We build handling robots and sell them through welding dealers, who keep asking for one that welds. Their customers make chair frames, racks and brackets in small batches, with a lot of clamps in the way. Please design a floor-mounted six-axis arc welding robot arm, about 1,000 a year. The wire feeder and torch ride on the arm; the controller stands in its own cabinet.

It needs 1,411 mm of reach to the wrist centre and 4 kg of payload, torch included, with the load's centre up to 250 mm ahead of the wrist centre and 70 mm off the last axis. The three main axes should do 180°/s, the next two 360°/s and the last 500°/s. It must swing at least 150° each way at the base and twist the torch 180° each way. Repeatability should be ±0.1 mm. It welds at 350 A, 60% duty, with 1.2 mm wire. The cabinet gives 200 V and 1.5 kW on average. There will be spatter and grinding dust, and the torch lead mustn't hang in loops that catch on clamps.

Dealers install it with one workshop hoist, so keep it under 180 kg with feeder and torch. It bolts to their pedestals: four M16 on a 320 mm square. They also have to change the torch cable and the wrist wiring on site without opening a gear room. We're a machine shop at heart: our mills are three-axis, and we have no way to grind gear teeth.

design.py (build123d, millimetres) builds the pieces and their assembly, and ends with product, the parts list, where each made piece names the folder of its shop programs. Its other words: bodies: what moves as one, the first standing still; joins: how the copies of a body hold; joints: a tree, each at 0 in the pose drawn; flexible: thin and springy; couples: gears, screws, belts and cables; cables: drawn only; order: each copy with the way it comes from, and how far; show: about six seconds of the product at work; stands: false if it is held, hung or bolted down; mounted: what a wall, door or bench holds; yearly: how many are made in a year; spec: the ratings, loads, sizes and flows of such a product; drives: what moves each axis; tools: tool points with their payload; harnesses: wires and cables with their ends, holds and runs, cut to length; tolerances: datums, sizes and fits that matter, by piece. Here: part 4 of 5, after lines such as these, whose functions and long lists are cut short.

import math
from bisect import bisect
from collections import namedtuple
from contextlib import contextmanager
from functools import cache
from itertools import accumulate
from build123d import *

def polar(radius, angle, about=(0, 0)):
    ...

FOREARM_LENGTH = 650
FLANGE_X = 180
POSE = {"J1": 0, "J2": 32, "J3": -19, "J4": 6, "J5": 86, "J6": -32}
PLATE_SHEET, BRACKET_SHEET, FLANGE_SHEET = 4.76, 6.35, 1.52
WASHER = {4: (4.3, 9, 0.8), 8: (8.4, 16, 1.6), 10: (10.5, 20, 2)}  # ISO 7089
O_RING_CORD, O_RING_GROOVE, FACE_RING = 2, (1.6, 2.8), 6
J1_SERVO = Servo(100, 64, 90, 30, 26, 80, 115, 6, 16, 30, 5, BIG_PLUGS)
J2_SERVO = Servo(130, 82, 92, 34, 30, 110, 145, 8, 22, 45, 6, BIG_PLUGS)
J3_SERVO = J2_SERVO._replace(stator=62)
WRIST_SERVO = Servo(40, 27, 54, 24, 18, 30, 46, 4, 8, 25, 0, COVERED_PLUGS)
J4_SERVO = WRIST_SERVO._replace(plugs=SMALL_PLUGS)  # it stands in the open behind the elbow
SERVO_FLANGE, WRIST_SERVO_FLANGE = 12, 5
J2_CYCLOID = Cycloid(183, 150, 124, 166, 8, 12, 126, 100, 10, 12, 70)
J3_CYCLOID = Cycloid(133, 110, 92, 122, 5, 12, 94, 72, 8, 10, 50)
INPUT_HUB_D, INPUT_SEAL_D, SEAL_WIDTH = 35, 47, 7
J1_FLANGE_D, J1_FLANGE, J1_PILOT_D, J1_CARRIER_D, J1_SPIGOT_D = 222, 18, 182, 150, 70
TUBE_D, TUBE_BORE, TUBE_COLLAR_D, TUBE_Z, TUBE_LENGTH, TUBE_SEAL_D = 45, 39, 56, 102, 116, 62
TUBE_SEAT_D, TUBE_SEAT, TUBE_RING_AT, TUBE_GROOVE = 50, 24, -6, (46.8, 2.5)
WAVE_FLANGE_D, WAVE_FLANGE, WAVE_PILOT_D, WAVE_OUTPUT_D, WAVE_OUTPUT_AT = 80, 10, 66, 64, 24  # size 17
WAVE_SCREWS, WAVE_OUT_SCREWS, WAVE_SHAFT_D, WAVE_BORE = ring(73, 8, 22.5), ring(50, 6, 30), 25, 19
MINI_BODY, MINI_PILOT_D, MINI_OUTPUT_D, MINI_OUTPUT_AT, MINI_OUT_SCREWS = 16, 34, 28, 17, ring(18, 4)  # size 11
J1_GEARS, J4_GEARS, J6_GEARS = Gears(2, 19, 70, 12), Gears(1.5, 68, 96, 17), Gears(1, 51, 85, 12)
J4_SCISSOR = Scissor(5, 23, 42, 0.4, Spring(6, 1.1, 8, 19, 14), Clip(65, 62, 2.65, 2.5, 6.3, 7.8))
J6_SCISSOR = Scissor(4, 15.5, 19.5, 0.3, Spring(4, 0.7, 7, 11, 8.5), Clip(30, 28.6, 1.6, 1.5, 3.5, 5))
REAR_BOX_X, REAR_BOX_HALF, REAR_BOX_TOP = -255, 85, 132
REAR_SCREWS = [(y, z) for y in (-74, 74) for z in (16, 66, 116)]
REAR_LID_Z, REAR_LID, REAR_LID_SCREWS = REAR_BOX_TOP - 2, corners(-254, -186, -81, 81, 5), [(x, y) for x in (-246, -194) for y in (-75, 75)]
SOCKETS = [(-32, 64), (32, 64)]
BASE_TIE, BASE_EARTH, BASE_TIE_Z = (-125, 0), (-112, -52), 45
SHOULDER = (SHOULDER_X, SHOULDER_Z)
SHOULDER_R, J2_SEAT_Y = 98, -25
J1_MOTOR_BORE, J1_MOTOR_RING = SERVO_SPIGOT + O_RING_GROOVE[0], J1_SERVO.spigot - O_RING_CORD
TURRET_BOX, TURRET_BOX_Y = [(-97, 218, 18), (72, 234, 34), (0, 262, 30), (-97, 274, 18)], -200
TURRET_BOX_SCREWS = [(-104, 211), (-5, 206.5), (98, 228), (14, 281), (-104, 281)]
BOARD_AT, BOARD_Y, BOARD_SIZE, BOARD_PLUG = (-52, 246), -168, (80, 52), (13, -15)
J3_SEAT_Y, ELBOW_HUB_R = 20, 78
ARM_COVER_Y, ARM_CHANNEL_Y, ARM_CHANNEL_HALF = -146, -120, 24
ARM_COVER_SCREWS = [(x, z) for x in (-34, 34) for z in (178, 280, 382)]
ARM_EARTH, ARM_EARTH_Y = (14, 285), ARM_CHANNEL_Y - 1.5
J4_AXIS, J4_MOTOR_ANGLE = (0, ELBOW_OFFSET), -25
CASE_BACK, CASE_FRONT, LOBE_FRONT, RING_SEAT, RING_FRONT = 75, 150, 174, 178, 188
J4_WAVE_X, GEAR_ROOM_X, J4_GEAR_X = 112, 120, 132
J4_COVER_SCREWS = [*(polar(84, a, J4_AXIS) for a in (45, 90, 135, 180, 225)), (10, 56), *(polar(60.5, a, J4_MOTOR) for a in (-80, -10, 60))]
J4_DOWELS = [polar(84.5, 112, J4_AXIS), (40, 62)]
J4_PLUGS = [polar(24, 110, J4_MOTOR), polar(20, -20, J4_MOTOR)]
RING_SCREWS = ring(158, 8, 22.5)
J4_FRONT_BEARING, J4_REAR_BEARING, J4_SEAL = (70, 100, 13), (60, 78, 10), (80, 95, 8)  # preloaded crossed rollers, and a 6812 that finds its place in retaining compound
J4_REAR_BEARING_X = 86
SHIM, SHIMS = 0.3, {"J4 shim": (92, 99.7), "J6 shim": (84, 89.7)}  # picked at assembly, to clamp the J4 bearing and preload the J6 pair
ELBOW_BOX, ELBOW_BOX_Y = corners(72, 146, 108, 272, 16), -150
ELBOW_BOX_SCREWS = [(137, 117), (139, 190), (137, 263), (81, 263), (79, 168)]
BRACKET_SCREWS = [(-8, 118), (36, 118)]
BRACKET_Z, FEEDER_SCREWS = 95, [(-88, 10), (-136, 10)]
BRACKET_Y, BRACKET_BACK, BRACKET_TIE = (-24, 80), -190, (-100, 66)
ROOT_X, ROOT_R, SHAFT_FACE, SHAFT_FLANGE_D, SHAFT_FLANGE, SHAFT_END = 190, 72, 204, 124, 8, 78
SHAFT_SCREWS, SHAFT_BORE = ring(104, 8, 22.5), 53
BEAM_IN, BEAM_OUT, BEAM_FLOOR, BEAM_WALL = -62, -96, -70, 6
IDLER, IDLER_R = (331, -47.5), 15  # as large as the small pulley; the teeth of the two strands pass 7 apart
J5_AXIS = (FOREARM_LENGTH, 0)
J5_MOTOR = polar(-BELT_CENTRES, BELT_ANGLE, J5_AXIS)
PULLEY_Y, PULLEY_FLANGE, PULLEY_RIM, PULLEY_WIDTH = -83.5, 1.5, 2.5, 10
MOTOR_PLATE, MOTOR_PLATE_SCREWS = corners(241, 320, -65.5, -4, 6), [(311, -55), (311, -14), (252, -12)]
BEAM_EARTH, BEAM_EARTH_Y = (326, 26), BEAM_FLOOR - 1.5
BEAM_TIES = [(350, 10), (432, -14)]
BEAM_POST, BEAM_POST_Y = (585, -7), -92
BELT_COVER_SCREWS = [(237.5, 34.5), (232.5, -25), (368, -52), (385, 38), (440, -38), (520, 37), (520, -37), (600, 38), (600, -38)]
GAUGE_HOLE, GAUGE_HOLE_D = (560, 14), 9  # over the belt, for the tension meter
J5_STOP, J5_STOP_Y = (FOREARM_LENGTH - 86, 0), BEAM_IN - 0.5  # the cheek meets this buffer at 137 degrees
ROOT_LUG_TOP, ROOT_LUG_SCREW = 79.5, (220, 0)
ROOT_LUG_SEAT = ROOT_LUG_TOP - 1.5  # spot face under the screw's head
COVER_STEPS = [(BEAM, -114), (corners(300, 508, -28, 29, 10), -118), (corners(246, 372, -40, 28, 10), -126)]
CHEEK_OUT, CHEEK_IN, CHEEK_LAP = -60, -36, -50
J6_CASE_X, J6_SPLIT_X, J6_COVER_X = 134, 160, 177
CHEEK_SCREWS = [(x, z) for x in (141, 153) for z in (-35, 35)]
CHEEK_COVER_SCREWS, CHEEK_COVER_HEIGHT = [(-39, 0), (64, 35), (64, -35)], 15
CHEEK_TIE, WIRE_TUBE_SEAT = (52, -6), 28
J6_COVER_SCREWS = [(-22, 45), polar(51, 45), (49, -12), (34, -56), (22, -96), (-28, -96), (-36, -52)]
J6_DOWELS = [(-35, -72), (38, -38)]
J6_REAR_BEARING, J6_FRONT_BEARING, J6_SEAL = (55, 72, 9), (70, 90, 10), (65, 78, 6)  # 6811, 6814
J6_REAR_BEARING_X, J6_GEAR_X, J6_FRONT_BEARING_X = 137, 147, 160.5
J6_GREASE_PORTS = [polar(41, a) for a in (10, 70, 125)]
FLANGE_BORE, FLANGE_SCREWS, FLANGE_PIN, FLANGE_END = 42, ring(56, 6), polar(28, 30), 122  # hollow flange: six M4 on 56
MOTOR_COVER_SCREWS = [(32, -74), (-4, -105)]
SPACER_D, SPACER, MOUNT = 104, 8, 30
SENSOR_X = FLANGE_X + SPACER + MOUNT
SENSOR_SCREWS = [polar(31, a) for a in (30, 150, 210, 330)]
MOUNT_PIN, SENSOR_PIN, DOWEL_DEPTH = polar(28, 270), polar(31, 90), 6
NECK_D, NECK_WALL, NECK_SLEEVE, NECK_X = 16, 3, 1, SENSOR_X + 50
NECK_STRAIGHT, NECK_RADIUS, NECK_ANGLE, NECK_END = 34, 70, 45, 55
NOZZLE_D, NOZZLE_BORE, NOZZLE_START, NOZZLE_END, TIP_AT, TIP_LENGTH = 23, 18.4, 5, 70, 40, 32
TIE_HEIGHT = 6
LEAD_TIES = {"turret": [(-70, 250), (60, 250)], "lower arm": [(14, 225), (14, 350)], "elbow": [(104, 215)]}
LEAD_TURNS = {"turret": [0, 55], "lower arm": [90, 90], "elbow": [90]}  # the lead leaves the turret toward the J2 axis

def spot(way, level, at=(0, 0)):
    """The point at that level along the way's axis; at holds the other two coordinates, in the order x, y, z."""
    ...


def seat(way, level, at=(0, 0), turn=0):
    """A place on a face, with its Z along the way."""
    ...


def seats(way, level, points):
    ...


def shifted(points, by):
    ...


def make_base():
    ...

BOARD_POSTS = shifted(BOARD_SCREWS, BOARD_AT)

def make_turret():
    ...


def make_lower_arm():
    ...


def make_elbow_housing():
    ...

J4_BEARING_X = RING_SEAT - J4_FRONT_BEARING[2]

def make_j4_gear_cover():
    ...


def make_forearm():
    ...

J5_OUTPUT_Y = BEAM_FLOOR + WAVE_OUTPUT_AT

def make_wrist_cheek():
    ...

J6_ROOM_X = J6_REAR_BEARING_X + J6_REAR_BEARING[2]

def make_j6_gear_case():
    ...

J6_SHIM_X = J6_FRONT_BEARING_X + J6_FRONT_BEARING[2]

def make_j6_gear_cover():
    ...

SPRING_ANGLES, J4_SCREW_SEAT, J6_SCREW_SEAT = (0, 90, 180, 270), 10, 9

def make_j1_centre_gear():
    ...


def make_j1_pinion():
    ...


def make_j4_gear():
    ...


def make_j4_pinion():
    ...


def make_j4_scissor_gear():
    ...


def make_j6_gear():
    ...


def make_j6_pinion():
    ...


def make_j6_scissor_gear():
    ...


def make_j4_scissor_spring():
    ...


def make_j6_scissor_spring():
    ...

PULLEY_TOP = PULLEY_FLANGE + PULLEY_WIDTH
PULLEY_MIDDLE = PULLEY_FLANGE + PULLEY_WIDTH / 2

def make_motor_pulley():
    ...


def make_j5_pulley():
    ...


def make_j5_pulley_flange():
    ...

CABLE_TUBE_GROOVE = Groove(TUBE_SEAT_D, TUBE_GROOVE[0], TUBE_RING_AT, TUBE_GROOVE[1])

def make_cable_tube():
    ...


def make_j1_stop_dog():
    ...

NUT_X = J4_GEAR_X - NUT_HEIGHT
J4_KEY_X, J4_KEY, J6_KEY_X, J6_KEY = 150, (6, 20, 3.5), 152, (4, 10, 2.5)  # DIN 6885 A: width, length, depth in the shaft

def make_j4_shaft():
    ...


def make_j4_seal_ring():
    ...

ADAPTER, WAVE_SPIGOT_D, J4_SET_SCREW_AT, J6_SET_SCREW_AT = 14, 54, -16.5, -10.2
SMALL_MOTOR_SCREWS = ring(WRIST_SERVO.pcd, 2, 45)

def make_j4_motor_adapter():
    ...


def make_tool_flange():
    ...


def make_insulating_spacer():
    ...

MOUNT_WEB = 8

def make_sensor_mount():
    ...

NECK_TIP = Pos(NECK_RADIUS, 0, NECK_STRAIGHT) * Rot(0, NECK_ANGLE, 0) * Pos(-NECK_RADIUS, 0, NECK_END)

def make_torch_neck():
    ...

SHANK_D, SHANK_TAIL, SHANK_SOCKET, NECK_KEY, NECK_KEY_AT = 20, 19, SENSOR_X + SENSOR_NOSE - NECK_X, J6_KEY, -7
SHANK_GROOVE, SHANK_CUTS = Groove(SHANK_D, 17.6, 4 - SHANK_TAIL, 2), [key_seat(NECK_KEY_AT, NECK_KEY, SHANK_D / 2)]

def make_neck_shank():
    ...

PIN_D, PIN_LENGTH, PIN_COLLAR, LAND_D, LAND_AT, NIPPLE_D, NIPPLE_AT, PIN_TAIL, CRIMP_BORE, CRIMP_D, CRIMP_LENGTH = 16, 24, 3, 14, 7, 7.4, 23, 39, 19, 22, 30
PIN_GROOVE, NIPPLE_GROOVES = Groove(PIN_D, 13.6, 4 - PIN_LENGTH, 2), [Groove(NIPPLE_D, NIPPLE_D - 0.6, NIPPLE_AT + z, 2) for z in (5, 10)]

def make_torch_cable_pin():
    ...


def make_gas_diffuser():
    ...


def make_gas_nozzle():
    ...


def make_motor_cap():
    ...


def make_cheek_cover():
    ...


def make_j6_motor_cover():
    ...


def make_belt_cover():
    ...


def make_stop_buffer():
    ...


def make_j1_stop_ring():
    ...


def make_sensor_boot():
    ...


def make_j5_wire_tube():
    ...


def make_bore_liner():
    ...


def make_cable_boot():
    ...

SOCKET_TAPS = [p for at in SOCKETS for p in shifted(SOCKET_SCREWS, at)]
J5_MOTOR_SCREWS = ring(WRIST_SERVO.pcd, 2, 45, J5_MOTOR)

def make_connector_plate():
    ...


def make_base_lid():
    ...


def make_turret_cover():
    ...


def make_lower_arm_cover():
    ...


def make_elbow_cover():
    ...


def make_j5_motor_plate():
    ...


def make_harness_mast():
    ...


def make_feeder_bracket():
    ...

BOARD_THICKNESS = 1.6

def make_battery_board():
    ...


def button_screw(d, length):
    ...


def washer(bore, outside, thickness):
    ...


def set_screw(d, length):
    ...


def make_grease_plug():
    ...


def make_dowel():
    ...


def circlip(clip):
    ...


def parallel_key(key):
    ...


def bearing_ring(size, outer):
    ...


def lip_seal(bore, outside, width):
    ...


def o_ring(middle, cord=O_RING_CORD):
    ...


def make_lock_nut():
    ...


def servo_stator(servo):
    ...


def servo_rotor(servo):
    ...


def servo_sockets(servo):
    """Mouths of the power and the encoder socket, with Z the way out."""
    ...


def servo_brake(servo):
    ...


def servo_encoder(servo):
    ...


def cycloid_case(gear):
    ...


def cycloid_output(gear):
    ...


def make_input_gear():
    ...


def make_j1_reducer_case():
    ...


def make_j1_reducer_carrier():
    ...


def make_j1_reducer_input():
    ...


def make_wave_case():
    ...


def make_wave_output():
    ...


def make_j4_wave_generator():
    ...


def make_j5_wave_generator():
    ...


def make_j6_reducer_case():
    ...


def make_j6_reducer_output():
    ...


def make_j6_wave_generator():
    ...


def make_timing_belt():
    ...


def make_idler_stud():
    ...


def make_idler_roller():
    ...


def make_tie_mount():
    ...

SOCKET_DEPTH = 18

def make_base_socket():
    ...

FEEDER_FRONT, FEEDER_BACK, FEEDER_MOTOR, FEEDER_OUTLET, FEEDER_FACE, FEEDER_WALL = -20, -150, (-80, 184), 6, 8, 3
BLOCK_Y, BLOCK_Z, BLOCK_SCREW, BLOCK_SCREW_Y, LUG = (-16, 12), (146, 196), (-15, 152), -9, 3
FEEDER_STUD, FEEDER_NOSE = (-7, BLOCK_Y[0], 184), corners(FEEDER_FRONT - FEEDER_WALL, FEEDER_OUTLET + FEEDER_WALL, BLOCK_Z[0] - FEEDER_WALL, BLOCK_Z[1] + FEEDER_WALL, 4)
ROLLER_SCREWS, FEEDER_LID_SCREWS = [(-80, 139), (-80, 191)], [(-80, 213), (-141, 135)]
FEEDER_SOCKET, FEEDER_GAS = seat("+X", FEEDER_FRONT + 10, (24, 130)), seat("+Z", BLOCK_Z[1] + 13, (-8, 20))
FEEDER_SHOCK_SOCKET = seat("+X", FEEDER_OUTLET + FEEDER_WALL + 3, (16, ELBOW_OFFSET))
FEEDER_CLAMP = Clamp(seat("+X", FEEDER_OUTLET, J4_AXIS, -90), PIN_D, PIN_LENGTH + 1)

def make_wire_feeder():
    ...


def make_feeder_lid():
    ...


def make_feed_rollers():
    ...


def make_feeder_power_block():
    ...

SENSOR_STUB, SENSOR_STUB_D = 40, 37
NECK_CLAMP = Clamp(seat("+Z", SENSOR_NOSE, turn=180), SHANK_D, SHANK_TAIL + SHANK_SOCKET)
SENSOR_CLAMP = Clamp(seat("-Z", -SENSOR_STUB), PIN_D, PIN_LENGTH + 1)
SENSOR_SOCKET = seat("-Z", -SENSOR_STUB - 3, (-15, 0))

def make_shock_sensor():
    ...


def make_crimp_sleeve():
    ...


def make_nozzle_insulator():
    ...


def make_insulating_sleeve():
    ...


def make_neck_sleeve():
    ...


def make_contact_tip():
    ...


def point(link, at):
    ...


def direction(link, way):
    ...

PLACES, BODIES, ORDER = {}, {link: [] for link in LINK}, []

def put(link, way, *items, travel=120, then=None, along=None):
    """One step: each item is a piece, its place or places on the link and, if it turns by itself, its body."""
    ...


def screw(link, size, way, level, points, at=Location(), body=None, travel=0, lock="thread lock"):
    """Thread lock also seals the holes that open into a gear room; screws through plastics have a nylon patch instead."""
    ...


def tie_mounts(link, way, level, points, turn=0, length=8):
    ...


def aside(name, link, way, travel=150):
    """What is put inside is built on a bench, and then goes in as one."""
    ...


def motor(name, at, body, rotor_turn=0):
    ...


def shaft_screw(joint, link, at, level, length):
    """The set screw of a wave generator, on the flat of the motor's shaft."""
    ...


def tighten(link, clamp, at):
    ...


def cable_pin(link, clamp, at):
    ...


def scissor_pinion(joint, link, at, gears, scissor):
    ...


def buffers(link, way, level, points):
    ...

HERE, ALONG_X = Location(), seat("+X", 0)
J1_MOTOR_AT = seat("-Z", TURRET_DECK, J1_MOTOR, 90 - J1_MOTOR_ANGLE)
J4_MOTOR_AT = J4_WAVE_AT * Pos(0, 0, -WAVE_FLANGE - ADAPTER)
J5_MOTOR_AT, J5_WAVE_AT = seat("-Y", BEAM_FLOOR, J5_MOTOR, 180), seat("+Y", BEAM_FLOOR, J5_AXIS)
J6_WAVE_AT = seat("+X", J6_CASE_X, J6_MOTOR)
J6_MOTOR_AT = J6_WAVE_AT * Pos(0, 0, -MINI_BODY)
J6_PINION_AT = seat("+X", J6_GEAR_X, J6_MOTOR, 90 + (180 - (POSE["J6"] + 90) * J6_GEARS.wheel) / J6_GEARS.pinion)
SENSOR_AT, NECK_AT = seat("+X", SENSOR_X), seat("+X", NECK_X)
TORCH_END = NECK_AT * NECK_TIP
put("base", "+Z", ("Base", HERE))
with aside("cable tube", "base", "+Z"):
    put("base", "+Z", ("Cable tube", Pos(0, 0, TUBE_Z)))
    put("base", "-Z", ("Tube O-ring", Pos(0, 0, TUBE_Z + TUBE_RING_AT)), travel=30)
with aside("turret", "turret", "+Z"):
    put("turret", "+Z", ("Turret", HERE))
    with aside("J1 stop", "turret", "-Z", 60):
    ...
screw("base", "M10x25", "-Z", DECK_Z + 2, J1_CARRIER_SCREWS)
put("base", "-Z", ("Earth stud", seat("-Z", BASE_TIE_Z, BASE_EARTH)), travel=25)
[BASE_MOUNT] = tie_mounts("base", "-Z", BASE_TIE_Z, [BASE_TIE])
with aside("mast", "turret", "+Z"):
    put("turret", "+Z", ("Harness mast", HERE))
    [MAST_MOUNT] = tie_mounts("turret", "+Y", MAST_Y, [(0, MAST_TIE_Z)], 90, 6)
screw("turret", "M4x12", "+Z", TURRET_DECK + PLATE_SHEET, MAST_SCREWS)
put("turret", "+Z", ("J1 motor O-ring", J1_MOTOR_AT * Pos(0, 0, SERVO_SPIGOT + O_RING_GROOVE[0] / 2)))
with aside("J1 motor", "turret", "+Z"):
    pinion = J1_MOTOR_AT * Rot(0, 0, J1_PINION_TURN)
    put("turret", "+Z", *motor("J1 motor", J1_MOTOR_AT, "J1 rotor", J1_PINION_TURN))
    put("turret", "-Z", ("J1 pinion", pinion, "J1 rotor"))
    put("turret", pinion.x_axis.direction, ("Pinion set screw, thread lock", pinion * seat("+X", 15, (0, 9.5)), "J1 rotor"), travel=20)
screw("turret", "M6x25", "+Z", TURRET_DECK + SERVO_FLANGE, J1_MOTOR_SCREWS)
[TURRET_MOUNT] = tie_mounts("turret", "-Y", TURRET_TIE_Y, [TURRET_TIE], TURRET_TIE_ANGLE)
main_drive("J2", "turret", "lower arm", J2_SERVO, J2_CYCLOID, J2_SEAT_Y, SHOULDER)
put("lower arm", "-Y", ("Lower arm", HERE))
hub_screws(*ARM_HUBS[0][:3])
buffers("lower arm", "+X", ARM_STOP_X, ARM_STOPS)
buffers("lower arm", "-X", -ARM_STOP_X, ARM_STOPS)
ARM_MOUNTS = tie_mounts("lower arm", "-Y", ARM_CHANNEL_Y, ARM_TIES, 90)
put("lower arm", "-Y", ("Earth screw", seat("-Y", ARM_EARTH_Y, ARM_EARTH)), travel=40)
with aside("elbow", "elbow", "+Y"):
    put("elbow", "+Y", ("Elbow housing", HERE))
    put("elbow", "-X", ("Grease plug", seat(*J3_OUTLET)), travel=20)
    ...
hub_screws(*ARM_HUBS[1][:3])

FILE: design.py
# Forearm on its hollow shaft; the joint faces of the J4 and J6 gear rooms get liquid gasket
with aside("forearm", "elbow", "+X"):
    put("forearm", "+X", ("J4 shaft", ALONG_X))
    put("forearm", "+X", ("Bore liner", ALONG_X), travel=160)
    put("forearm", "+X", ("Forearm", HERE))
    put("forearm", "+Z", ("Blanking screw", seat("+Z", ROOT_LUG_SEAT, ROOT_LUG_SCREW)), travel=20)
    buffers("forearm", "+Y", J5_STOP_Y, [J5_STOP])
    screw("forearm", "M6x20", "-X", SHAFT_FACE - SHAFT_FLANGE, SHAFT_SCREWS)
    with aside("J4 cover", "elbow", "-X"):
        front = seat("+X", J4_BEARING_X, J4_AXIS)
        put("elbow", "+X", ("J4 gear cover", HERE))
        put("elbow", "+X", ("J4 shim", front * Pos(0, 0, -SHIM)))
        put("elbow", "+X", ("J4 front bearing outer", front), ("J4 front bearing inner", front, "forearm"))
        with aside("J4 seal", "elbow", "+X"):
            put("elbow", "+X", ("J4 seal ring", seat("+X", 0, J4_AXIS)))
            put("elbow", "-X", ("J4 seal", seat("-X", RING_SEAT + 8.5, J4_AXIS)))
        screw("elbow", "M4x16", "+X", RING_FRONT, shifted(RING_SCREWS, J4_AXIS))
        put("elbow", "+X", ("Grease plug", seats("+X", RING_SEAT, J4_PLUGS)), travel=20)
    put("forearm", "+Y", ("J4 key", seat("+X", J4_KEY_X, (J4_FRONT_BEARING[0] / 2 - J4_KEY[2], 0))), travel=4)
    put("forearm", "-X", ("J4 gear", seat("+X", J4_GEAR_X)))
    put("forearm", "-X", ("Lock nut", seat("+X", NUT_X)))
    rear = seat("+X", J4_REAR_BEARING_X, J4_AXIS)
    put("elbow", "-X", ("J4 rear bearing outer", rear), ("J4 rear bearing inner", rear, "forearm"))
    put("elbow", "-X", ("Dowel", seats("+X", CASE_FRONT - 5, J4_DOWELS)), travel=20)
screw("elbow", "M4x20", "+X", CASE_FRONT + 10, J4_COVER_SCREWS[:3], travel=200)
screw("elbow", "M4x20", "+X", CASE_FRONT + 10, J4_COVER_SCREWS[5:], travel=60)
put("elbow", "+X", ("Screw M4x20, thread lock", seats("+X", CASE_FRONT + 10, J4_COVER_SCREWS[3:5])), travel=45, then=(0, -150, 0))

# J5 reducer
with aside("J5 reducer", "forearm", "-Y"):
    put("forearm", "-Y", ("J5 reducer case", J5_WAVE_AT), ("J5 flexspline", J5_WAVE_AT * Rot(0, 0, POSE["J5"]), "wrist"), ("J5 wave generator", J5_WAVE_AT, "J5 input"))
    with aside("J5 pulley", "forearm", "-Y"):
        put("forearm", "-Y", ("J5 pulley", seat("-Y", PULLEY_Y, J5_AXIS), "J5 input"))
        put("forearm", "-Y", ("J5 pulley flange", seat("-Y", PULLEY_Y - PULLEY_TOP, J5_AXIS), "J5 input"), travel=20)
    put("forearm", "+X", ("Pulley set screw, thread lock", seat("+X", FOREARM_LENGTH + WAVE_SHAFT_D / 2 + 5.5, (PULLEY_Y - PULLEY_MIDDLE, 0)), "J5 input"), travel=20)
screw("forearm", "M3x16", "-Z", -WAVE_FLANGE, WAVE_SCREWS, J5_WAVE_AT)
BEAM_MOUNTS = tie_mounts("forearm", "-Y", BEAM_FLOOR - 1, BEAM_TIES) + tie_mounts("forearm", "-Y", BEAM_POST_Y, [BEAM_POST])
put("forearm", "-Y", ("Earth screw", seat("-Y", BEAM_EARTH_Y, BEAM_EARTH)), travel=40)

# Wrist
put("wrist", "+Y", ("J5 wire tube", seat("-Y", J5_OUTPUT_Y + 2)), travel=65)
with aside("wrist", "wrist", "+Y", 40):
    put("wrist", "+X", ("J6 gear case", HERE))
    put("wrist", "+X", ("Dowel", seats("+X", J6_SPLIT_X - 6, J6_DOWELS)), travel=20)
    put("wrist", "+X", ("J6 rear bearing outer", seat("+X", J6_REAR_BEARING_X)), ("J6 rear bearing inner", seat("+X", J6_REAR_BEARING_X), "flange"))
    put("wrist", "-X", ("J6 reducer case", J6_WAVE_AT), ("J6 flexspline", J6_PINION_AT * Pos(0, 0, J6_CASE_X - J6_GEAR_X), "J6 pinion"), ("J6 wave generator", J6_WAVE_AT, "J6 rotor"))
    put("wrist", "-X", *motor("Wrist motor", J6_MOTOR_AT, "J6 rotor"))
    screw("wrist", "M4x30", "-Z", -WRIST_SERVO_FLANGE, SMALL_MOTOR_SCREWS, J6_MOTOR_AT)
    shaft_screw("J6", "wrist", J6_WAVE_AT, J6_SET_SCREW_AT, 4)
    scissor_pinion("J6", "wrist", J6_PINION_AT, J6_GEARS, J6_SCISSOR)
    screw("wrist", "M3x10", "+Z", J6_SCREW_SEAT, MINI_OUT_SCREWS, J6_PINION_AT, "J6 pinion")
    with aside("flange", "flange", "+X"):
        put("flange", "+X", ("Tool flange", ALONG_X))
        # The dowel is pressed in while the bare flange stands on the anvil, so that no bearing takes the force
        put("flange", "+X", ("Dowel", seat("+X", FLANGE_X - DOWEL_DEPTH, FLANGE_PIN)), travel=20)
        put("flange", "+Y", ("J6 key", seat("+X", J6_KEY_X, (J6_REAR_BEARING[0] / 2 - J6_KEY[2], 0))), travel=20)
        put("flange", "-X", ("J6 gear", seat("+X", J6_ROOM_X)))
        put("wrist", "+X", ("J6 front bearing outer", seat("+X", J6_FRONT_BEARING_X)), ("J6 front bearing inner", seat("+X", J6_FRONT_BEARING_X), "flange"))
    with aside("J6 cover", "wrist", "+X"):
        put("wrist", "+X", ("J6 gear cover", HERE))
        put("wrist", "-X", ("J6 shim", seat("+X", J6_SHIM_X)))
    screw("wrist", "M4x20", "+X", J6_COVER_X - 5, J6_COVER_SCREWS)
    put("wrist", "+X", ("J6 seal", seat("-X", J6_COVER_X)))
    screw("wrist", "M4x8", "-X", J6_CASE_X, J6_GREASE_PORTS)
    put("wrist", "-Y", ("Wrist cheek", HERE))
    screw("wrist", "M5x16", "-Y", CHEEK_OUT + 4, CHEEK_SCREWS)
screw("wrist", "M4x12", "+Y", CHEEK_IN - 4, WAVE_OUT_SCREWS)
[CHEEK_MOUNT] = tie_mounts("wrist", "+Y", CHEEK_IN, [CHEEK_TIE])

# Feeder and torch
with aside("feeder", "elbow", "-X"):
    put("elbow", "+Z", ("Feeder bracket", HERE))
    [BRACKET_MOUNT] = tie_mounts("elbow", "+Z", BRACKET_Z, [BRACKET_TIE])
    with aside("feed unit", "elbow", "+Z"):
        put("elbow", "+Z", ("Wire feeder", HERE))
        put("elbow", "-Y", ("Feed rollers", HERE))
        screw("elbow", "M4x10", "-Y", 6, ROLLER_SCREWS)
        put("elbow", "-Y", ("Feeder power block", HERE))
        screw("elbow", "M4x30", "-Y", BLOCK_SCREW_Y, [BLOCK_SCREW])
        cable_pin("elbow", FEEDER_CLAMP, HERE)
    put("elbow", "-Z", ("Washer M10", seats("-Z", BRACKET_Z - BRACKET_SHEET, FEEDER_SCREWS)), travel=20)
    screw("elbow", "M10x25", "-Z", BRACKET_Z - BRACKET_SHEET - WASHER[10][2], FEEDER_SCREWS)
put("elbow", "-X", ("Washer M8", seats("-X", CASE_BACK - BRACKET_SHEET, BRACKET_SCREWS)), travel=60, then=(0, -200, 0))
put("elbow", "-X", ("Screw M8x20, thread lock", seats("-X", CASE_BACK - BRACKET_SHEET - WASHER[8][2], BRACKET_SCREWS)), travel=66, then=(0, -200, 0))
put("flange", "-X", ("Cable boot", seat("-X", J6_CASE_X - 1)), travel=14)
put("flange", "+X", ("Insulating spacer", seat("+X", FLANGE_X)))
with aside("sensor mount", "flange", "+X", 40):
    put("flange", "+X", ("Sensor mount", seat("+X", FLANGE_X + SPACER)))
    put("flange", "-X", ("Dowel", seat("-X", FLANGE_X + SPACER + DOWEL_DEPTH, MOUNT_PIN)), travel=20)
    put("flange", "+X", ("Dowel", seat("+X", SENSOR_X - DOWEL_DEPTH, SENSOR_PIN)), travel=20)
put("flange", "+X", ("Insulating sleeve", seats("+X", FLANGE_X + SPACER + MOUNT_WEB, FLANGE_SCREWS)))
screw("flange", "M4x25", "+X", FLANGE_X + SPACER + MOUNT_WEB + 1.5, FLANGE_SCREWS)
with aside("shock sensor", "flange", "+X"):
    put("flange", "+X", ("Shock sensor", SENSOR_AT))
    cable_pin("flange", SENSOR_CLAMP, SENSOR_AT)
screw("flange", "M4x16", "+X", SENSOR_X + 8, SENSOR_SCREWS)
put("flange", "+X", ("Sensor boot", seat("+X", SENSOR_X + 1)))
with aside("torch", "flange", "+X", 60):
    forward = TORCH_END.z_axis.direction
    put("flange", "+X", ("Torch neck", NECK_AT))
    put("flange", "-X", ("Neck shank", NECK_AT), travel=40)
    put("flange", "+X", ("Neck sleeve", NECK_AT), along="Torch neck-1")
    put("flange", "+Y", ("Neck key", NECK_AT * Pos(SHANK_D / 2 - NECK_KEY[2], 0, NECK_KEY_AT)), travel=20)
    put("flange", "-X", ("Neck O-ring", NECK_AT * Pos(0, 0, SHANK_GROOVE.z)), travel=10)
    put("flange", forward, ("Gas diffuser", TORCH_END))
    put("flange", forward, ("Nozzle insulator", TORCH_END))
    put("flange", forward, ("Contact tip", TORCH_END * Pos(0, 0, TIP_AT)))
    put("flange", forward, ("Gas nozzle", TORCH_END))
tighten("flange", NECK_CLAMP, SENSOR_AT)

# Sockets and board; the arm harness goes in with them
with aside("connector plate", "base", "-X"):
    put("base", "-X", ("Connector plate", seat("-X", REAR_BOX_X)))
    put("base", "-X", ("Base socket", seats("-X", REAR_BOX_X - PLATE_SHEET, SOCKETS)))
    screw("base", "M4x8", "-X", REAR_BOX_X - PLATE_SHEET - 4, SOCKET_TAPS)
screw("base", "M4x12", "-X", REAR_BOX_X - PLATE_SHEET, REAR_SCREWS)
put("turret", "-Y", ("Battery board", seat("-Y", BOARD_Y, BOARD_AT)))
screw("turret", "M3x6", "-Y", BOARD_Y - BOARD_THICKNESS, BOARD_POSTS, lock="nylon patch")

# J5 motor, plugged before it goes into its pocket, and belt
with aside("J5 motor", "forearm", "-Y"):
    put("forearm", "-Y", ("J5 motor plate", seat("-Y", BEAM_FLOOR)))
    put("forearm", "+Y", *motor("Wrist motor", J5_MOTOR_AT, "J5 rotor", 180))
    screw("forearm", "M4x10", "+Y", BEAM_FLOOR + WRIST_SERVO_FLANGE, J5_MOTOR_SCREWS)
    put("forearm", "-Y", ("Motor pulley", seat("-Y", PULLEY_Y, J5_MOTOR), "J5 rotor"))
    put("forearm", "+X", ("Pulley set screw, thread lock", seat("+X", J5_MOTOR[0] + WRIST_SERVO.shaft / 2 + 5.5, (PULLEY_Y - PULLEY_MIDDLE, J5_MOTOR[1])), "J5 rotor"), travel=20)
put("forearm", "-Y", ("Washer M4", seats("-Y", BEAM_FLOOR - PLATE_SHEET, MOTOR_PLATE_SCREWS)), travel=30)
screw("forearm", "M4x12", "-Y", BEAM_FLOOR - PLATE_SHEET - WASHER[4][2], MOTOR_PLATE_SCREWS)
put("forearm", "-Y", ("Timing belt", HERE))
put("forearm", "-Y", ("Idler stud", seat("-Y", PULLEY_Y, IDLER)), ("Idler roller", seat("-Y", PULLEY_Y, IDLER), "J5 idler"))

# Covers
put("base", "+Z", ("Base lid", seat("+Z", REAR_LID_Z)), travel=20, then=(-150, 0, 0))
screw("base", "M4x12", "+Z", REAR_LID_Z + PLATE_SHEET, REAR_LID_SCREWS)
for link, cover, level, points in (("turret", "Turret cover", TURRET_BOX_Y, TURRET_BOX_SCREWS), ("lower arm", "Lower arm cover", ARM_COVER_Y, ARM_COVER_SCREWS), ("elbow", "Elbow cover", ELBOW_BOX_Y, ELBOW_BOX_SCREWS)):
    put(link, "-Y", (cover, seat("-Y", level)))
    screw(link, "M4x12", "-Y", level - PLATE_SHEET, points)
put("forearm", "-Y", ("Belt cover", HERE))
screw("forearm", "M4x10", "-Y", BEAM_OUT - 4, BELT_COVER_SCREWS)
put("forearm", "-Y", ("Blanking plug", seat("-Y", COVER_STEPS[0][1], GAUGE_HOLE)), travel=20)
put("wrist", "-X", ("J6 motor cover", HERE))
screw("wrist", "M4x10", "-X", J6_CASE_X - 3, MOTOR_COVER_SCREWS, lock="nylon patch")
put("wrist", "+Y", ("Cheek cover", HERE), travel=30)
screw("wrist", "M4x10", "+Y", CHEEK_IN + 3, CHEEK_COVER_SCREWS, lock="nylon patch")
LEAD_Y = {"turret": TURRET_BOX_Y - PLATE_SHEET, "lower arm": ARM_COVER_Y - PLATE_SHEET, "elbow": ELBOW_BOX_Y - PLATE_SHEET}
LEAD_MOUNTS = {link: [tie_mounts(link, "-Y", LEAD_Y[link], [at], turn, 6)[0] for at, turn in zip(LEAD_TIES[link], LEAD_TURNS[link])] for link in LEAD_TIES}
LAST_TIE_SCREW = ORDER[-1]["put"][0]
put("elbow", "-Y", ("Stud nut, thread lock", Pos(FEEDER_STUD) * seat("-Y", -LUG)), travel=20)
put("elbow", "-Y", ("Feeder lid", HERE), travel=60)
screw("elbow", "M4x10", "-Y", FEEDER_FACE - 3, FEEDER_LID_SCREWS, lock="nylon patch")


# ================================================================ harnesses
def plug(link, copy, by, at, **more):
    return {"on": copy, "by": by, "at": point(link, at.position), "out": direction(link, at.z_axis.direction), "row": direction(link, at.x_axis.direction), **more}


def tied(mount, bundle):
    """A cable tie round a bundle of that diameter on one of the mounts."""
    place = PLACES["Tie mount"][int(mount.split("-")[1]) - 1]
    return {"tie": mount, "at": list((place * Pos(0, 0, TIE_HEIGHT + bundle / 2)).position), "along": list(place.x_axis.direction)}


def breakout(link, at, along):
    return {"at": point(link, at), "along": direction(link, along)}


def led(link, *points):
    return [point(link, p) for p in points]


def covered(*via, cover="sleeve"):
    return {"via": list(via), "cover": cover}


def braided(*via):
    return covered(*via, cover="braid")


def earth(link, copy, size, at, out, row):
    return {"on": copy, "by": f"ring M{size}", "at": point(link, at), "out": direction(link, out), "row": direction(link, row)}


def screened_pair(nets, start, first, end, last):
    """A data pair and its drain wire, on three pins in a row at each end."""
    return {"kind": "2x0.14 screened twisted PTFE robot cable with drain wire", "d": 2.2, "from": start, "to": end,
            "cores": [[net, str(first + k), str(last + k), colour, load] for k, (net, colour, load) in enumerate(zip((*nets, "SCREEN"), ("blue", "white", "grey"), (0.02, 0.02, 0)))]}


def axis_wiring(axis, power, signal, battery, power_to, signal_to):
    """Wires and data pair of one motor. Each end is a plug and the pin before its first; signal also has the first pin of the pair."""
    *_, phase, bond, brake, amps = SERVOS[axis]
    pin = lambda end, k: f"{end[0]}.{end[1] + k}"
    cores = [(f"{axis}_U", phase, "red", amps), (f"{axis}_V", phase, "white", amps), (f"{axis}_W", phase, "black", amps), ("PE", bond, "green-yellow", 0),
             (f"{axis}_BRAKE+", brake, "yellow", 0.6), (f"{axis}_BRAKE-", brake, "blue", 0.6)]
    supply = [("+5V", pin(signal, 1), "red", 0.1), ("0V", pin(signal, 2), "black", 0.1), ("BAT+", pin(battery, 1), "orange", 0.001), ("BAT-", pin(battery, 2), "brown", 0.001)]
    return ([*([net, pin(power, k), pin(power_to, k), f"AWG{gauge} PTFE {colour}", load] for k, (net, gauge, colour, load) in enumerate(cores, 1)),
             *([net, source, pin(signal_to, k), f"AWG26 PTFE {colour}", load] for k, (net, source, colour, load) in enumerate(supply, 1))],
            screened_pair((f"{axis}_D+", f"{axis}_D-"), signal[0], signal[2], signal_to[0], signal_to[1] + 5))


def motor_plugs(*axes):
    ends = {}
    for axis in axes:
        link, brake, servo, place = SERVOS[axis][:4]
        more = {"J1": {"exit": direction(link, "+Z")}, "J4": {"exit": direction(link, "+X")}, "J5": {"after": brake, "fitted_in_place": True}, "J6": {"fitted_in_place": True}}.get(axis, {})
        ends.update({f"{axis} {name}": plug(link, brake, by, place * mouth, **more) for name, by, mouth in zip(("power", "encoder"), servo.plugs.kinds, servo_sockets(servo))})
    return ends


# axis: link, brake with the sockets, motor, its place, AWG of phases, earth and brake, amps
SERVOS = {
    "J1": ("turret", "J1 motor brake-1", J1_SERVO, J1_MOTOR_AT, 18, 18, 24, 4.4),
    "J2": ("turret", "J2 motor brake-1", J2_SERVO, seat("-Y", J2_SEAT_Y, SHOULDER), 16, 16, 24, 7.7),
    "J3": ("elbow", "J3 motor brake-1", J3_SERVO, seat("-Y", J3_SEAT_Y), 18, 18, 24, 3.9),
    "J4": ("elbow", "J4 motor brake-1", J4_SERVO, J4_MOTOR_AT, 22, 22, 22, 0.9),
    "J5": ("forearm", "Wrist motor brake-2", WRIST_SERVO, J5_MOTOR_AT, 24, 24, 24, 0.9),
    "J6": ("wrist", "Wrist motor brake-1", WRIST_SERVO, J6_MOTOR_AT, 24, 20, 24, 0.9),
}
# The wrist's harness wears first, and parts from the arm's at two plug pairs in the elbow's box
INLINE = {"wrist power": ("Mini-Fit 2x7", seat("-Z", 212, (131, -130), 90)), "wrist signal": ("Micro-Fit 2x7", seat("-Z", 216, (131, -100), 90))}

WIRES = [["PE", "power.42", "earth.1", "1.5 mm2 green-yellow"], ["PE", "power.41", "arm earth.1", "AWG16 PTFE green-yellow"], ["PE", "arm earth.1", "wrist power.13", "AWG16 PTFE green-yellow"]]
WRIST_WIRES, PAIRS, WRIST_PAIRS = [["PE", "wrist power.13", "earth.1", "AWG16 PTFE green-yellow"]], [screened_pair(("FEED_A", "FEED_B"), "signal", 35, "feeder", 9)], []
for k, axis in enumerate(SERVOS):
    ends = (f"{axis} power", 0), (f"{axis} encoder", 0)
    if axis in ("J5", "J6"):
        power, signal = ("wrist power", 6 * (k - 4)), ("wrist signal", 7 * (k - 4))
        wires, pair = axis_wiring(axis, power, (*signal, signal[1] + 5), (signal[0], signal[1] + 2), *ends)
        WRIST_WIRES, WRIST_PAIRS, ends = WRIST_WIRES + wires, [*WRIST_PAIRS, pair], (power, signal)
    wires, pair = axis_wiring(axis, ("power", 6 * k), ("signal", 5 * k, 5 * k + 3), ("battery", 2 * k), *ends)
    WIRES, PAIRS = WIRES + wires, [*PAIRS, pair]
WIRES += [[net, source, f"feeder.{pin}", wire, load] for pin, (net, source, wire, load) in enumerate((
    ("FEED+", "power.37", "AWG20 PTFE red", 3.2), ("FEED-", "power.38", "AWG20 PTFE black", 3.2), ("GAS+", "power.39", "AWG24 PTFE yellow", 0.3), ("GAS-", "power.40", "AWG24 PTFE blue", 0.3),
    ("+5V", "signal.31", "AWG26 PTFE red", 0.05), ("0V", "signal.32", "AWG26 PTFE black", 0.05), ("SHOCK+", "signal.33", "AWG26 PTFE pink", 0.02), ("SHOCK-", "signal.34", "AWG26 PTFE violet", 0.02)), 1)]

ARM_HARNESS = {
    "name": "Arm", "after": "Battery board-1", "wires": WIRES, "cables": PAIRS,
    "ends": {
        **{name: plug("base", "Connector plate-1", "heavy-duty 42", seat("+X", REAR_BOX_X - PLATE_SHEET + SOCKET_DEPTH, at, 90), drawn=f"Base socket-{k}", amps=10, keyed="coding pins")
           for k, (name, at) in enumerate(zip(("power", "signal"), SOCKETS), 1)},
        **{name: plug("elbow", "Elbow housing-1", by, at, mates=f"Wrist.{name}") for name, (by, at) in INLINE.items()},
        **motor_plugs("J1", "J2", "J3", "J4"),
        "battery": {"board": "Battery board-1", "ref": "J1"},
        "feeder": plug("elbow", "Wire feeder-1", "M17 12", FEEDER_SOCKET),
        "earth": earth("base", "Earth stud-1", 5, (*BASE_EARTH, BASE_TIE_Z), "-X", "-Z"),
        "arm earth": earth("lower arm", "Earth screw-1", 4, spot("Y", ARM_EARTH_Y, ARM_EARTH), "-Z", "-Y"),
    },
    "holds": {
        "base": tied(BASE_MOUNT, 14), "mast": tied(MAST_MOUNT, 14), "turret": tied(TURRET_MOUNT, 13), "arm low": tied(ARM_MOUNTS[0], 13), "arm high": tied(ARM_MOUNTS[1], 13),
        "elbow": tied(ELBOW_MOUNT, 13), "rear": tied(REAR_MOUNTS[0], 10), "top": tied(REAR_MOUNTS[1], 10), "bracket": tied(BRACKET_MOUNT, 6),
        "J1": breakout("turret", (-75, 0, 400), (-1, 0.3, 0)), "J2": breakout("turret", (-25, 70, 425), (1, 0.5, 0.3)), "tub": breakout("turret", (18, -105, 262), (-0.2, -1, -0.9)),
        "J3": breakout("elbow", (-172, 99, 28), (0.3, 0, -1)), "J4": breakout("elbow", (58, 70, 205), (0, 1, -0.8)),
    },

    "runs": [
        covered("power", 130, "base"), covered("signal", 130, "base"), ["power", 130, "earth"],
        # Through J1 the wires lie untaped and greased in a wide braid, so that each twists by itself
        braided("base", 395, *led("base", (-60, 0, 24), (-12, 0, 42), (0, 0, 90), (0, 0, 210)), "mast"),
        covered("mast", 150, *led("turret", (-15, 0, 375)), "J1"), covered("J1", 115, "J1 power"), covered("J1", 95, "J1 encoder"),
        covered("mast", 175, *led("turret", (-5, 5, 350), (-34, 30, 405)), "J2"), covered("J2", 58, "J2 power"), covered("J2", 72, "J2 encoder"),
        covered("mast", 195, *led("turret", (0, -15, 342), (16, -58, 338)), "tub"),
        braided("tub", 135, *led("turret", (0, -165, 250), (-12, -190, 240)), "battery"),
        covered("tub", 155, *led("turret", (5, -150, 224), (22, -178, 219), (45, -184, 224)), "turret"),
        covered("turret", 404, *led("turret", (165, -180, 428)), "arm low", cover="conduit 13"),
        covered("arm low", 207, "arm high"), ["arm low", 100, "arm earth"],
        covered("arm high", 378, *led("elbow", (25, -135, -12)), "elbow", cover="conduit 13"),
        braided("elbow", 75, "wrist power"), braided("elbow", 95, "wrist signal"),
        covered("elbow", 175, *led("elbow", (108, -136, 172), (90, -132, 198), (60, -122, 200), (55, -92, 194)), "rear"),
        covered("rear", 80, *led("elbow", (62, -32, 212)), "top"), covered("top", 80, *led("elbow", (62, 40, 224)), "J4"),
        covered("J4", 60, "J4 power"), covered("J4", 80, "J4 encoder"),
        covered("J4", 125, *led("elbow", (62, 78, 170), (62, 50, 138)), "feeder"),
        covered("J4", 240, *led("elbow", (52, 80, 165), (40, 72, 125), (0, 66, 108)), "bracket"),
        covered("bracket", 150, *led("elbow", (-155, 88, 102), (-175, 99, 65)), "J3"), covered("J3", 65, "J3 power"), covered("J3", 53, "J3 encoder"),
    ],
}

WRIST_HARNESS = {
    "name": "Wrist", "after": "Battery board-1", "wires": WRIST_WIRES, "cables": WRIST_PAIRS,
    "ends": {
        **{name: plug("elbow", "Elbow housing-1", by, at * Rot(180, 0, 0), mates=f"Arm.{name}") for name, (by, at) in INLINE.items()},
        **motor_plugs("J5", "J6"),
        "earth": earth("forearm", "Earth screw-2", 4, spot("Y", BEAM_EARTH_Y, BEAM_EARTH), "-X", "-Y"),
    },
    "holds": {
        "rear": tied(REAR_MOUNTS[2], 8), "beam rear": tied(BEAM_MOUNTS[0], 5.5), "beam front": tied(BEAM_MOUNTS[1], 5.5), "post": tied(BEAM_MOUNTS[2], 5.5), "cheek": tied(CHEEK_MOUNT, 5.5),
        "box": breakout("elbow", (88, -114, 232), (-1, 0, -0.6)), "J5": breakout("forearm", (280, -82, 9), "+X"), "J6": breakout("wrist", (104, -27, -68), "-X"),
    },
    "runs": [
        braided("wrist power", 75, *led("elbow", (116, -126, 251)), "box"), braided("wrist signal", 75, *led("elbow", (116, -103, 251)), "box"),
        covered("box", 130, *led("elbow", (50, -108, 205), (50, -102, 170)), "rear"),
        braided("rear", 290, *led("elbow", (60, -38, 164), (78, -22, 165), (140, -22, 165)), *led("forearm", (196, -22, 0), (233, -51, 4)), "J5"),
        braided("J5", 130, *led("forearm", (303, -81, 0), (298, -79, -22), (291, -74, -38)), "J5 power"), braided("J5", 150, *led("forearm", (306, -81, 0), (300, -79, -24), (293, -74, -46)), "J5 encoder"),
        ["J5", 43, "earth"], covered("J5", 75, "beam rear"), covered("beam rear", 88, "beam front"), covered("beam front", 157, "post"),
        # Under the cheek's cover one turn winds and unwinds like a clock spring, and spares the wire tube most of the twist of J5
        braided("post", 280, *led("forearm", (628, -105, -3), (648, -97, 0), (650, -60, 0)),
                *led("wrist", (1, -38, 1), *(spot("Y", -29, polar(r, a)) for r, a in ((9, 60), (17, 130), (22, 190), (24, 250), (27, 305))), (36, -28, -10)), "cheek"),
        covered("cheek", 125, *led("wrist", (90, -31, -14), (114, -29, -26), (122, -28, -48)), "J6"), ["J6", 40, "J6 power"], ["J6", 44, "J6 encoder"],
    ],
}

# 60 mm2 carries 350 A at 60% duty in free air; the gas hose runs in the same sleeve
# Lead and wire conduit end behind the turret and turn with it; their slack to the welding source and the drum is left out
LEAD_D, LEAD_START, WELD_AMPS = 18, (-260, -192, 235), 270
WELDING_LEAD = {
    "name": "Welding lead", "after": LAST_TIE_SCREW,
    "ends": {"source": {"by": "open", "body": "turret", "at": point("turret", LEAD_START), "out": direction("turret", "+X")},
             "stud": {"on": "Feeder power block-1", "by": "ring M10", "at": point("elbow", FEEDER_STUD), "out": direction("elbow", "+Z"), "row": direction("elbow", "-Y")},
             "gas": plug("elbow", "Wire feeder-1", "fitting", FEEDER_GAS)},
    "holds": {**{f"{link} {k}": tied(mount, LEAD_D) for link, mounts in LEAD_MOUNTS.items() for k, mount in enumerate(mounts, 1)}, "fork": breakout("elbow", (8, -38, 264), (-0.6, 0.7, -0.8))},
    "runs": [
        covered("source", 194, "turret 1", 140, "turret 2", 465, *led("turret", (125, -240, 345), (185, -245, 435), (245, -195, 530)), "lower arm 1", 126, "lower arm 2",
                520, *led("elbow", (30, -170, 0), (95, -168, 130)), "elbow 1", 228, *led("elbow", (82, -152, 284), (42, -92, 295)), "fork"),
        ["fork", 78, "stud"], covered("fork", 88, "gas"),
    ],
    "wires": [["WELD+", "source.1", "stud.1", "60 mm2 flex black", WELD_AMPS]],
    "cables": [{"kind": "PU hose 6x4", "d": 6, "from": "source", "to": "gas"}],
}

# The wire liner lies in the gas tube. Twelve strands of 6 mm2, 22.5 A each, and the sensor's pair lie loosely round that, and so take up the twist of J4 and J6
WIRE_LINER_D, WIRE_D, STICK_OUT, STRANDS, TAIL = 4, 1.2, 15, 12, 12
TORCH_CABLE = {
    "name": "Torch cable", "after": "@sensor mount",
    "ends": {"feeder": plug("elbow", "Feeder power block-1", "ferrule", FEEDER_CLAMP.mouth * Pos(0, 0, PIN_TAIL), drawn="Torch cable pin-1", fitted_in_place=True),
             "torch": plug("flange", "Shock sensor-1", "ferrule", SENSOR_AT * SENSOR_CLAMP.mouth * Pos(0, 0, PIN_TAIL), drawn="Torch cable pin-2", after="Torch cable pin-2", fitted_in_place=True),
             "feeder shock": plug("elbow", "Wire feeder-1", "M5 3", FEEDER_SHOCK_SOCKET),
             "sensor": plug("flange", "Shock sensor-1", "M5 3", SENSOR_AT * SENSOR_SOCKET)},
    "holds": {"rear": breakout("elbow", spot("X", FEEDER_OUTLET + PIN_TAIL + TAIL, J4_AXIS), "+X"), "front": breakout("flange", (SENSOR_X - SENSOR_STUB - PIN_TAIL - TAIL, 0, 0), "+X")},
    "runs": [covered("feeder", TAIL, "rear", 755, *led("forearm", (215, 0, 0), (290, 0, 14), (397, 0, 54), (501, 0, 82), (585, 0, 70), (640, 0, 15)), *led("wrist", (60, 0, 0)), "front", TAIL, "torch"),
             ["rear", 32, "feeder shock"], ["front", 32, "sensor"]],
    "wires": [*(["WELD+", "feeder.1", "torch.1", "6 mm2 flex black", WELD_AMPS / STRANDS] for _ in range(STRANDS)),
              ["SHOCK+", "feeder shock.1", "sensor.1", "AWG26 PTFE pink", 0.02], ["SHOCK-", "feeder shock.3", "sensor.3", "AWG26 PTFE violet", 0.02]],
    "cables": [{"kind": "black PU hose 8x6 with the wire liner inside", "d": 8, "from": "feeder", "to": "torch"}],
}


def in_torch(place):
    at = NECK_AT * place
    return ["flange", point("flange", at.position), direction("flange", at.z_axis.direction)]


# The cable's liner runs on through pin, sensor and neck up to the contact tip; the wire stands out of the tip
NECK_BEND = [Pos(NECK_RADIUS, 0, NECK_STRAIGHT) * Rot(0, NECK_ANGLE * k / 2, 0) * Pos(-NECK_RADIUS, 0, 0) for k in range(3)]
WIRE_WAY = [{"d": WIRE_LINER_D, "finish": "steel", "through": [in_torch(p) for p in (Pos(0, 0, SENSOR_X - SENSOR_STUB - PIN_TAIL - NECK_X), *NECK_BEND, NECK_TIP, NECK_TIP * Pos(0, 0, TIP_AT - 8))]},
            {"d": WIRE_D, "finish": "copper", "through": [in_torch(NECK_TIP * Pos(0, 0, z)) for z in (TIP_AT - 8, TIP_AT + TIP_LENGTH + STICK_OUT)]}]

# The welding wire comes from its drum through a conduit that hangs behind the elbow
WIRE_CONDUIT = {
    "name": "Wire conduit",
    "ends": {"feeder": plug("elbow", "Wire feeder-1", "fitting", seat("-X", FEEDER_BACK - 22, J4_AXIS)),
             "drum": {"by": "open", "body": "turret", "at": point("turret", (-310, -340, 90)), "out": direction("turret", "+X")}},
    "holds": {},
    "runs": [covered("feeder", 1720, *led("elbow", (-240, 0, 165)), *led("turret", (60, -55, 1130), (-75, -155, 850), (-125, -295, 420), (-155, -348, 130)), "drum")],
    "cables": [{"kind": "wire conduit hose 12x4", "d": 12, "from": "feeder", "to": "drum"}],
}
HARNESSES = [ARM_HARNESS, WRIST_HARNESS, WELDING_LEAD, TORCH_CABLE, WIRE_CONDUIT]


def copies(name, piece):
    return [Compound.cast(piece.wrapped.Moved(place.wrapped)) for place in PLACES[name]]


if __name__ == "__main__":
    assembly = Compound(children=[
        *copies("Base", make_base()),  # Base
        *copies("Turret", make_turret()),  # Turret
        *copies("Lower arm", make_lower_arm()),  # Lower arm
        *copies("Elbow housing", make_elbow_housing()),  # Elbow housing
        *copies("J4 gear cover", make_j4_gear_cover()),  # J4 gear cover
        *copies("Forearm", make_forearm()),  # Forearm
        *copies("Wrist cheek", make_wrist_cheek()),  # Wrist cheek
        *copies("J6 gear case", make_j6_gear_case()),  # J6 gear case
        *copies("J6 gear cover", make_j6_gear_cover()),  # J6 gear cover
        *copies("Belt cover", make_belt_cover()),  # Belt cover
        *copies("Cheek cover", make_cheek_cover()),  # Cheek cover
        *copies("J6 motor cover", make_j6_motor_cover()),  # J6 motor cover
        *copies("Motor cap", make_motor_cap()),  # Motor cap
        *copies("Stop buffer", make_stop_buffer()),  # Stop buffer
        *copies("J1 stop ring", make_j1_stop_ring()),  # J1 stop ring
        *copies("Sensor boot", make_sensor_boot()),  # Sensor boot
        *copies("Cable boot", make_cable_boot()),  # Cable boot
        *copies("Connector plate", make_connector_plate()),  # Connector plate
        *copies("Base lid", make_base_lid()),  # Base lid
        *copies("Turret cover", make_turret_cover()),  # Turret cover
        *copies("Lower arm cover", make_lower_arm_cover()),  # Lower arm cover
        *copies("Elbow cover", make_elbow_cover()),  # Elbow cover
        *copies("J5 motor plate", make_j5_motor_plate()),  # J5 motor plate
        *copies("Harness mast", make_harness_mast()),  # Harness mast
        *copies("Feeder bracket", make_feeder_bracket()),  # Feeder bracket
        *copies("J1 centre gear", make_j1_centre_gear()),  # J1 centre gear
        *copies("J1 pinion", make_j1_pinion()),  # J1 pinion
        *copies("J4 gear", make_j4_gear()),  # J4 gear
        *copies("J4 pinion", make_j4_pinion()),  # J4 pinion
        *copies("J4 scissor gear", make_j4_scissor_gear()),  # J4 scissor gear
        *copies("J4 scissor spring", make_j4_scissor_spring()),  # J4 scissor spring
        *copies("J6 gear", make_j6_gear()),  # J6 gear
        *copies("J6 pinion", make_j6_pinion()),  # J6 pinion
        *copies("J6 scissor gear", make_j6_scissor_gear()),  # J6 scissor gear
        *copies("J6 scissor spring", make_j6_scissor_spring()),  # J6 scissor spring
        *copies("J4 shaft", make_j4_shaft()),  # J4 shaft
        *copies("Tool flange", make_tool_flange()),  # Tool flange
        *copies("J1 stop dog", make_j1_stop_dog()),  # J1 stop dog
        *copies("Cable tube", make_cable_tube()),  # Cable tube
        *copies("Motor pulley", make_motor_pulley()),  # Motor pulley
        *copies("J5 pulley", make_j5_pulley()),  # J5 pulley
        *copies("J5 pulley flange", make_j5_pulley_flange()),  # J5 pulley flange
        *copies("J4 seal ring", make_j4_seal_ring()),  # J4 seal ring
        *copies("J4 motor adapter", make_j4_motor_adapter()),  # J4 motor adapter
        *copies("Sensor mount", make_sensor_mount()),  # Sensor mount
        *copies("J5 wire tube", make_j5_wire_tube()),  # J5 wire tube
        *copies("Bore liner", make_bore_liner()),  # Bore liner
        *copies("Insulating spacer", make_insulating_spacer()),  # Insulating spacer
        *copies("Torch neck", make_torch_neck()),  # Torch neck
        *copies("Neck shank", make_neck_shank()),  # Neck shank
        *copies("Gas diffuser", make_gas_diffuser()),  # Gas diffuser
        *copies("Torch cable pin", make_torch_cable_pin()),  # Torch cable pin
        *copies("Gas nozzle", make_gas_nozzle()),  # Gas nozzle
        *copies("Battery board", make_battery_board()),  # Battery board
        *copies("J1 motor stator", servo_stator(J1_SERVO)),  # J1 motor stator
        *copies("J1 motor rotor", servo_rotor(J1_SERVO)),  # J1 motor rotor
        *copies("J1 motor brake", servo_brake(J1_SERVO)),  # J1 motor brake
        *copies("J1 motor encoder", servo_encoder(J1_SERVO)),  # J1 motor encoder
        *copies("J1 motor O-ring", o_ring(J1_MOTOR_RING)),  # J1 motor O-ring
        *copies("J2 motor stator", servo_stator(J2_SERVO)),  # J2 motor stator
        *copies("J2 motor rotor", servo_rotor(J2_SERVO)),  # J2 motor rotor
        *copies("J2 motor brake", servo_brake(J2_SERVO)),  # J2 motor brake
        *copies("J2 motor encoder", servo_encoder(J2_SERVO)),  # J2 motor encoder
        *copies("J3 motor stator", servo_stator(J3_SERVO)),  # J3 motor stator
        *copies("J3 motor rotor", servo_rotor(J3_SERVO)),  # J3 motor rotor
        *copies("J3 motor brake", servo_brake(J3_SERVO)),  # J3 motor brake
        *copies("J3 motor encoder", servo_encoder(J3_SERVO)),  # J3 motor encoder
        *copies("J4 motor stator", servo_stator(J4_SERVO)),  # J4 motor stator
        *copies("J4 motor rotor", servo_rotor(J4_SERVO)),  # J4 motor rotor
        *copies("J4 motor brake", servo_brake(J4_SERVO)),  # J4 motor brake
        *copies("J4 motor encoder", servo_encoder(J4_SERVO)),  # J4 motor encoder
        *copies("Wrist motor stator", servo_stator(WRIST_SERVO)),  # Wrist motor stator
        *copies("Wrist motor rotor", servo_rotor(WRIST_SERVO)),  # Wrist motor rotor
        *copies("Wrist motor brake", servo_brake(WRIST_SERVO)),  # Wrist motor brake
        *copies("Wrist motor encoder", servo_encoder(WRIST_SERVO)),  # Wrist motor encoder
        *copies("J1 reducer case", make_j1_reducer_case()),  # J1 reducer case
        *copies("J1 reducer carrier", make_j1_reducer_carrier()),  # J1 reducer carrier
        *copies("J1 reducer input", make_j1_reducer_input()),  # J1 reducer input
        *copies("J1 O-ring", o_ring(J1_PILOT_D - O_RING_GROOVE[0])),  # J1 O-ring
        *copies("J1 face O-ring", o_ring(J1_SPIGOT_D + FACE_RING)),  # J1 face O-ring
        *copies("J2 reducer case", cycloid_case(J2_CYCLOID)),  # J2 reducer case
        *copies("J2 reducer output", cycloid_output(J2_CYCLOID)),  # J2 reducer output
        *copies("J2 input gear", make_input_gear()),  # J2 input gear
        *copies("J2 O-ring", o_ring(J2_CYCLOID.pilot - O_RING_GROOVE[0])),  # J2 O-ring
        *copies("J2 face O-ring", o_ring(J2_CYCLOID.spigot + FACE_RING)),  # J2 face O-ring
        *copies("J3 reducer case", cycloid_case(J3_CYCLOID)),  # J3 reducer case
        *copies("J3 reducer output", cycloid_output(J3_CYCLOID)),  # J3 reducer output
        *copies("J3 input gear", make_input_gear()),  # J3 input gear
        *copies("J3 O-ring", o_ring(J3_CYCLOID.pilot - O_RING_GROOVE[0])),  # J3 O-ring
        *copies("J3 face O-ring", o_ring(J3_CYCLOID.spigot + FACE_RING)),  # J3 face O-ring
        *copies("Seal washer", washer(6.2, 11, 1)),  # Seal washer
        *copies("J4 reducer case", make_wave_case()),  # J4 reducer case
        *copies("J4 flexspline", make_wave_output()),  # J4 flexspline
        *copies("J4 wave generator", make_j4_wave_generator()),  # J4 wave generator
        *copies("J5 reducer case", make_wave_case()),  # J5 reducer case
        *copies("J5 flexspline", make_wave_output()),  # J5 flexspline
        *copies("J5 wave generator", make_j5_wave_generator()),  # J5 wave generator
        *copies("J6 reducer case", make_j6_reducer_case()),  # J6 reducer case
        *copies("J6 flexspline", make_j6_reducer_output()),  # J6 flexspline
        *copies("J6 wave generator", make_j6_wave_generator()),  # J6 wave generator
        *copies("J4 front bearing outer", bearing_ring(J4_FRONT_BEARING, outer=True)),  # J4 front bearing outer
        *copies("J4 front bearing inner", bearing_ring(J4_FRONT_BEARING, outer=False)),  # J4 front bearing inner
        *copies("J4 rear bearing outer", bearing_ring(J4_REAR_BEARING, outer=True)),  # J4 rear bearing outer
        *copies("J4 rear bearing inner", bearing_ring(J4_REAR_BEARING, outer=False)),  # J4 rear bearing inner
        *copies("J6 front bearing outer", bearing_ring(J6_FRONT_BEARING, outer=True)),  # J6 front bearing outer
        *copies("J6 front bearing inner", bearing_ring(J6_FRONT_BEARING, outer=False)),  # J6 front bearing inner
        *copies("J6 rear bearing outer", bearing_ring(J6_REAR_BEARING, outer=True)),  # J6 rear bearing outer
        *copies("J6 rear bearing inner", bearing_ring(J6_REAR_BEARING, outer=False)),  # J6 rear bearing inner
        *copies("Tube seal", lip_seal(TUBE_D, TUBE_SEAL_D, SEAL_WIDTH)),  # Tube seal
        *copies("Input seal", lip_seal(INPUT_HUB_D, INPUT_SEAL_D, SEAL_WIDTH)),  # Input seal
        *copies("J4 seal", lip_seal(*J4_SEAL)),  # J4 seal
        *copies("J6 seal", lip_seal(*J6_SEAL)),  # J6 seal
        *copies("J4 shim", washer(*SHIMS["J4 shim"], SHIM)),  # J4 shim
        *copies("J6 shim", washer(*SHIMS["J6 shim"], SHIM)),  # J6 shim
        *copies("J4 key", parallel_key(J4_KEY)),  # J4 key
        *copies("J4 circlip", circlip(J4_SCISSOR.clip)),  # J4 circlip
        *copies("J6 key", parallel_key(J6_KEY)),  # J6 key
        *copies("J6 circlip", circlip(J6_SCISSOR.clip)),  # J6 circlip
        *copies("Lock nut", make_lock_nut()),  # Lock nut
        *copies("Timing belt", make_timing_belt()),  # Timing belt
        *copies("Idler stud", make_idler_stud()),  # Idler stud
        *copies("Idler roller", make_idler_roller()),  # Idler roller
        *copies("Wire feeder", make_wire_feeder()),  # Wire feeder
        *copies("Feed rollers", make_feed_rollers()),  # Feed rollers
        *copies("Feeder power block", make_feeder_power_block()),  # Feeder power block
        *copies("Feeder lid", make_feeder_lid()),  # Feeder lid
        *copies("Shock sensor", make_shock_sensor()),  # Shock sensor
        *copies("Insulating sleeve", make_insulating_sleeve()),  # Insulating sleeve
        *copies("Neck sleeve", make_neck_sleeve()),  # Neck sleeve
        *copies("Neck key", parallel_key(NECK_KEY)),  # Neck key
        *copies("Neck O-ring", o_ring((SHANK_D + SHANK_GROOVE.root) / 2, 1.5)),  # Neck O-ring
        *copies("Pin O-ring", o_ring((PIN_D + PIN_GROOVE.root) / 2, 1.5)),  # Pin O-ring
        *copies("Tube O-ring", o_ring((TUBE_SEAT_D + CABLE_TUBE_GROOVE.root) / 2)),  # Tube O-ring
        *copies("Crimp sleeve", make_crimp_sleeve()),  # Crimp sleeve
        *copies("Nozzle insulator", make_nozzle_insulator()),  # Nozzle insulator
        *copies("Contact tip", make_contact_tip()),  # Contact tip
        *copies("Base socket", make_base_socket()),  # Base socket
        *copies("Tie mount", make_tie_mount()),  # Tie mount
        *copies("Grease plug", make_grease_plug()),  # Grease plug
        *copies("Dowel", make_dowel()),  # Dowel
        *copies("Tie screw M4x6, nylon patch", button_screw(4, 6)),  # Tie screw M4x6, nylon patch
        *copies("Tie screw M4x8, nylon patch", button_screw(4, 8)),  # Tie screw M4x8, nylon patch
        *copies("Pinion set screw, thread lock", set_screw(4, 5)),  # Pinion set screw, thread lock
        *copies("Pulley set screw, thread lock", set_screw(3, 6)),  # Pulley set screw, thread lock
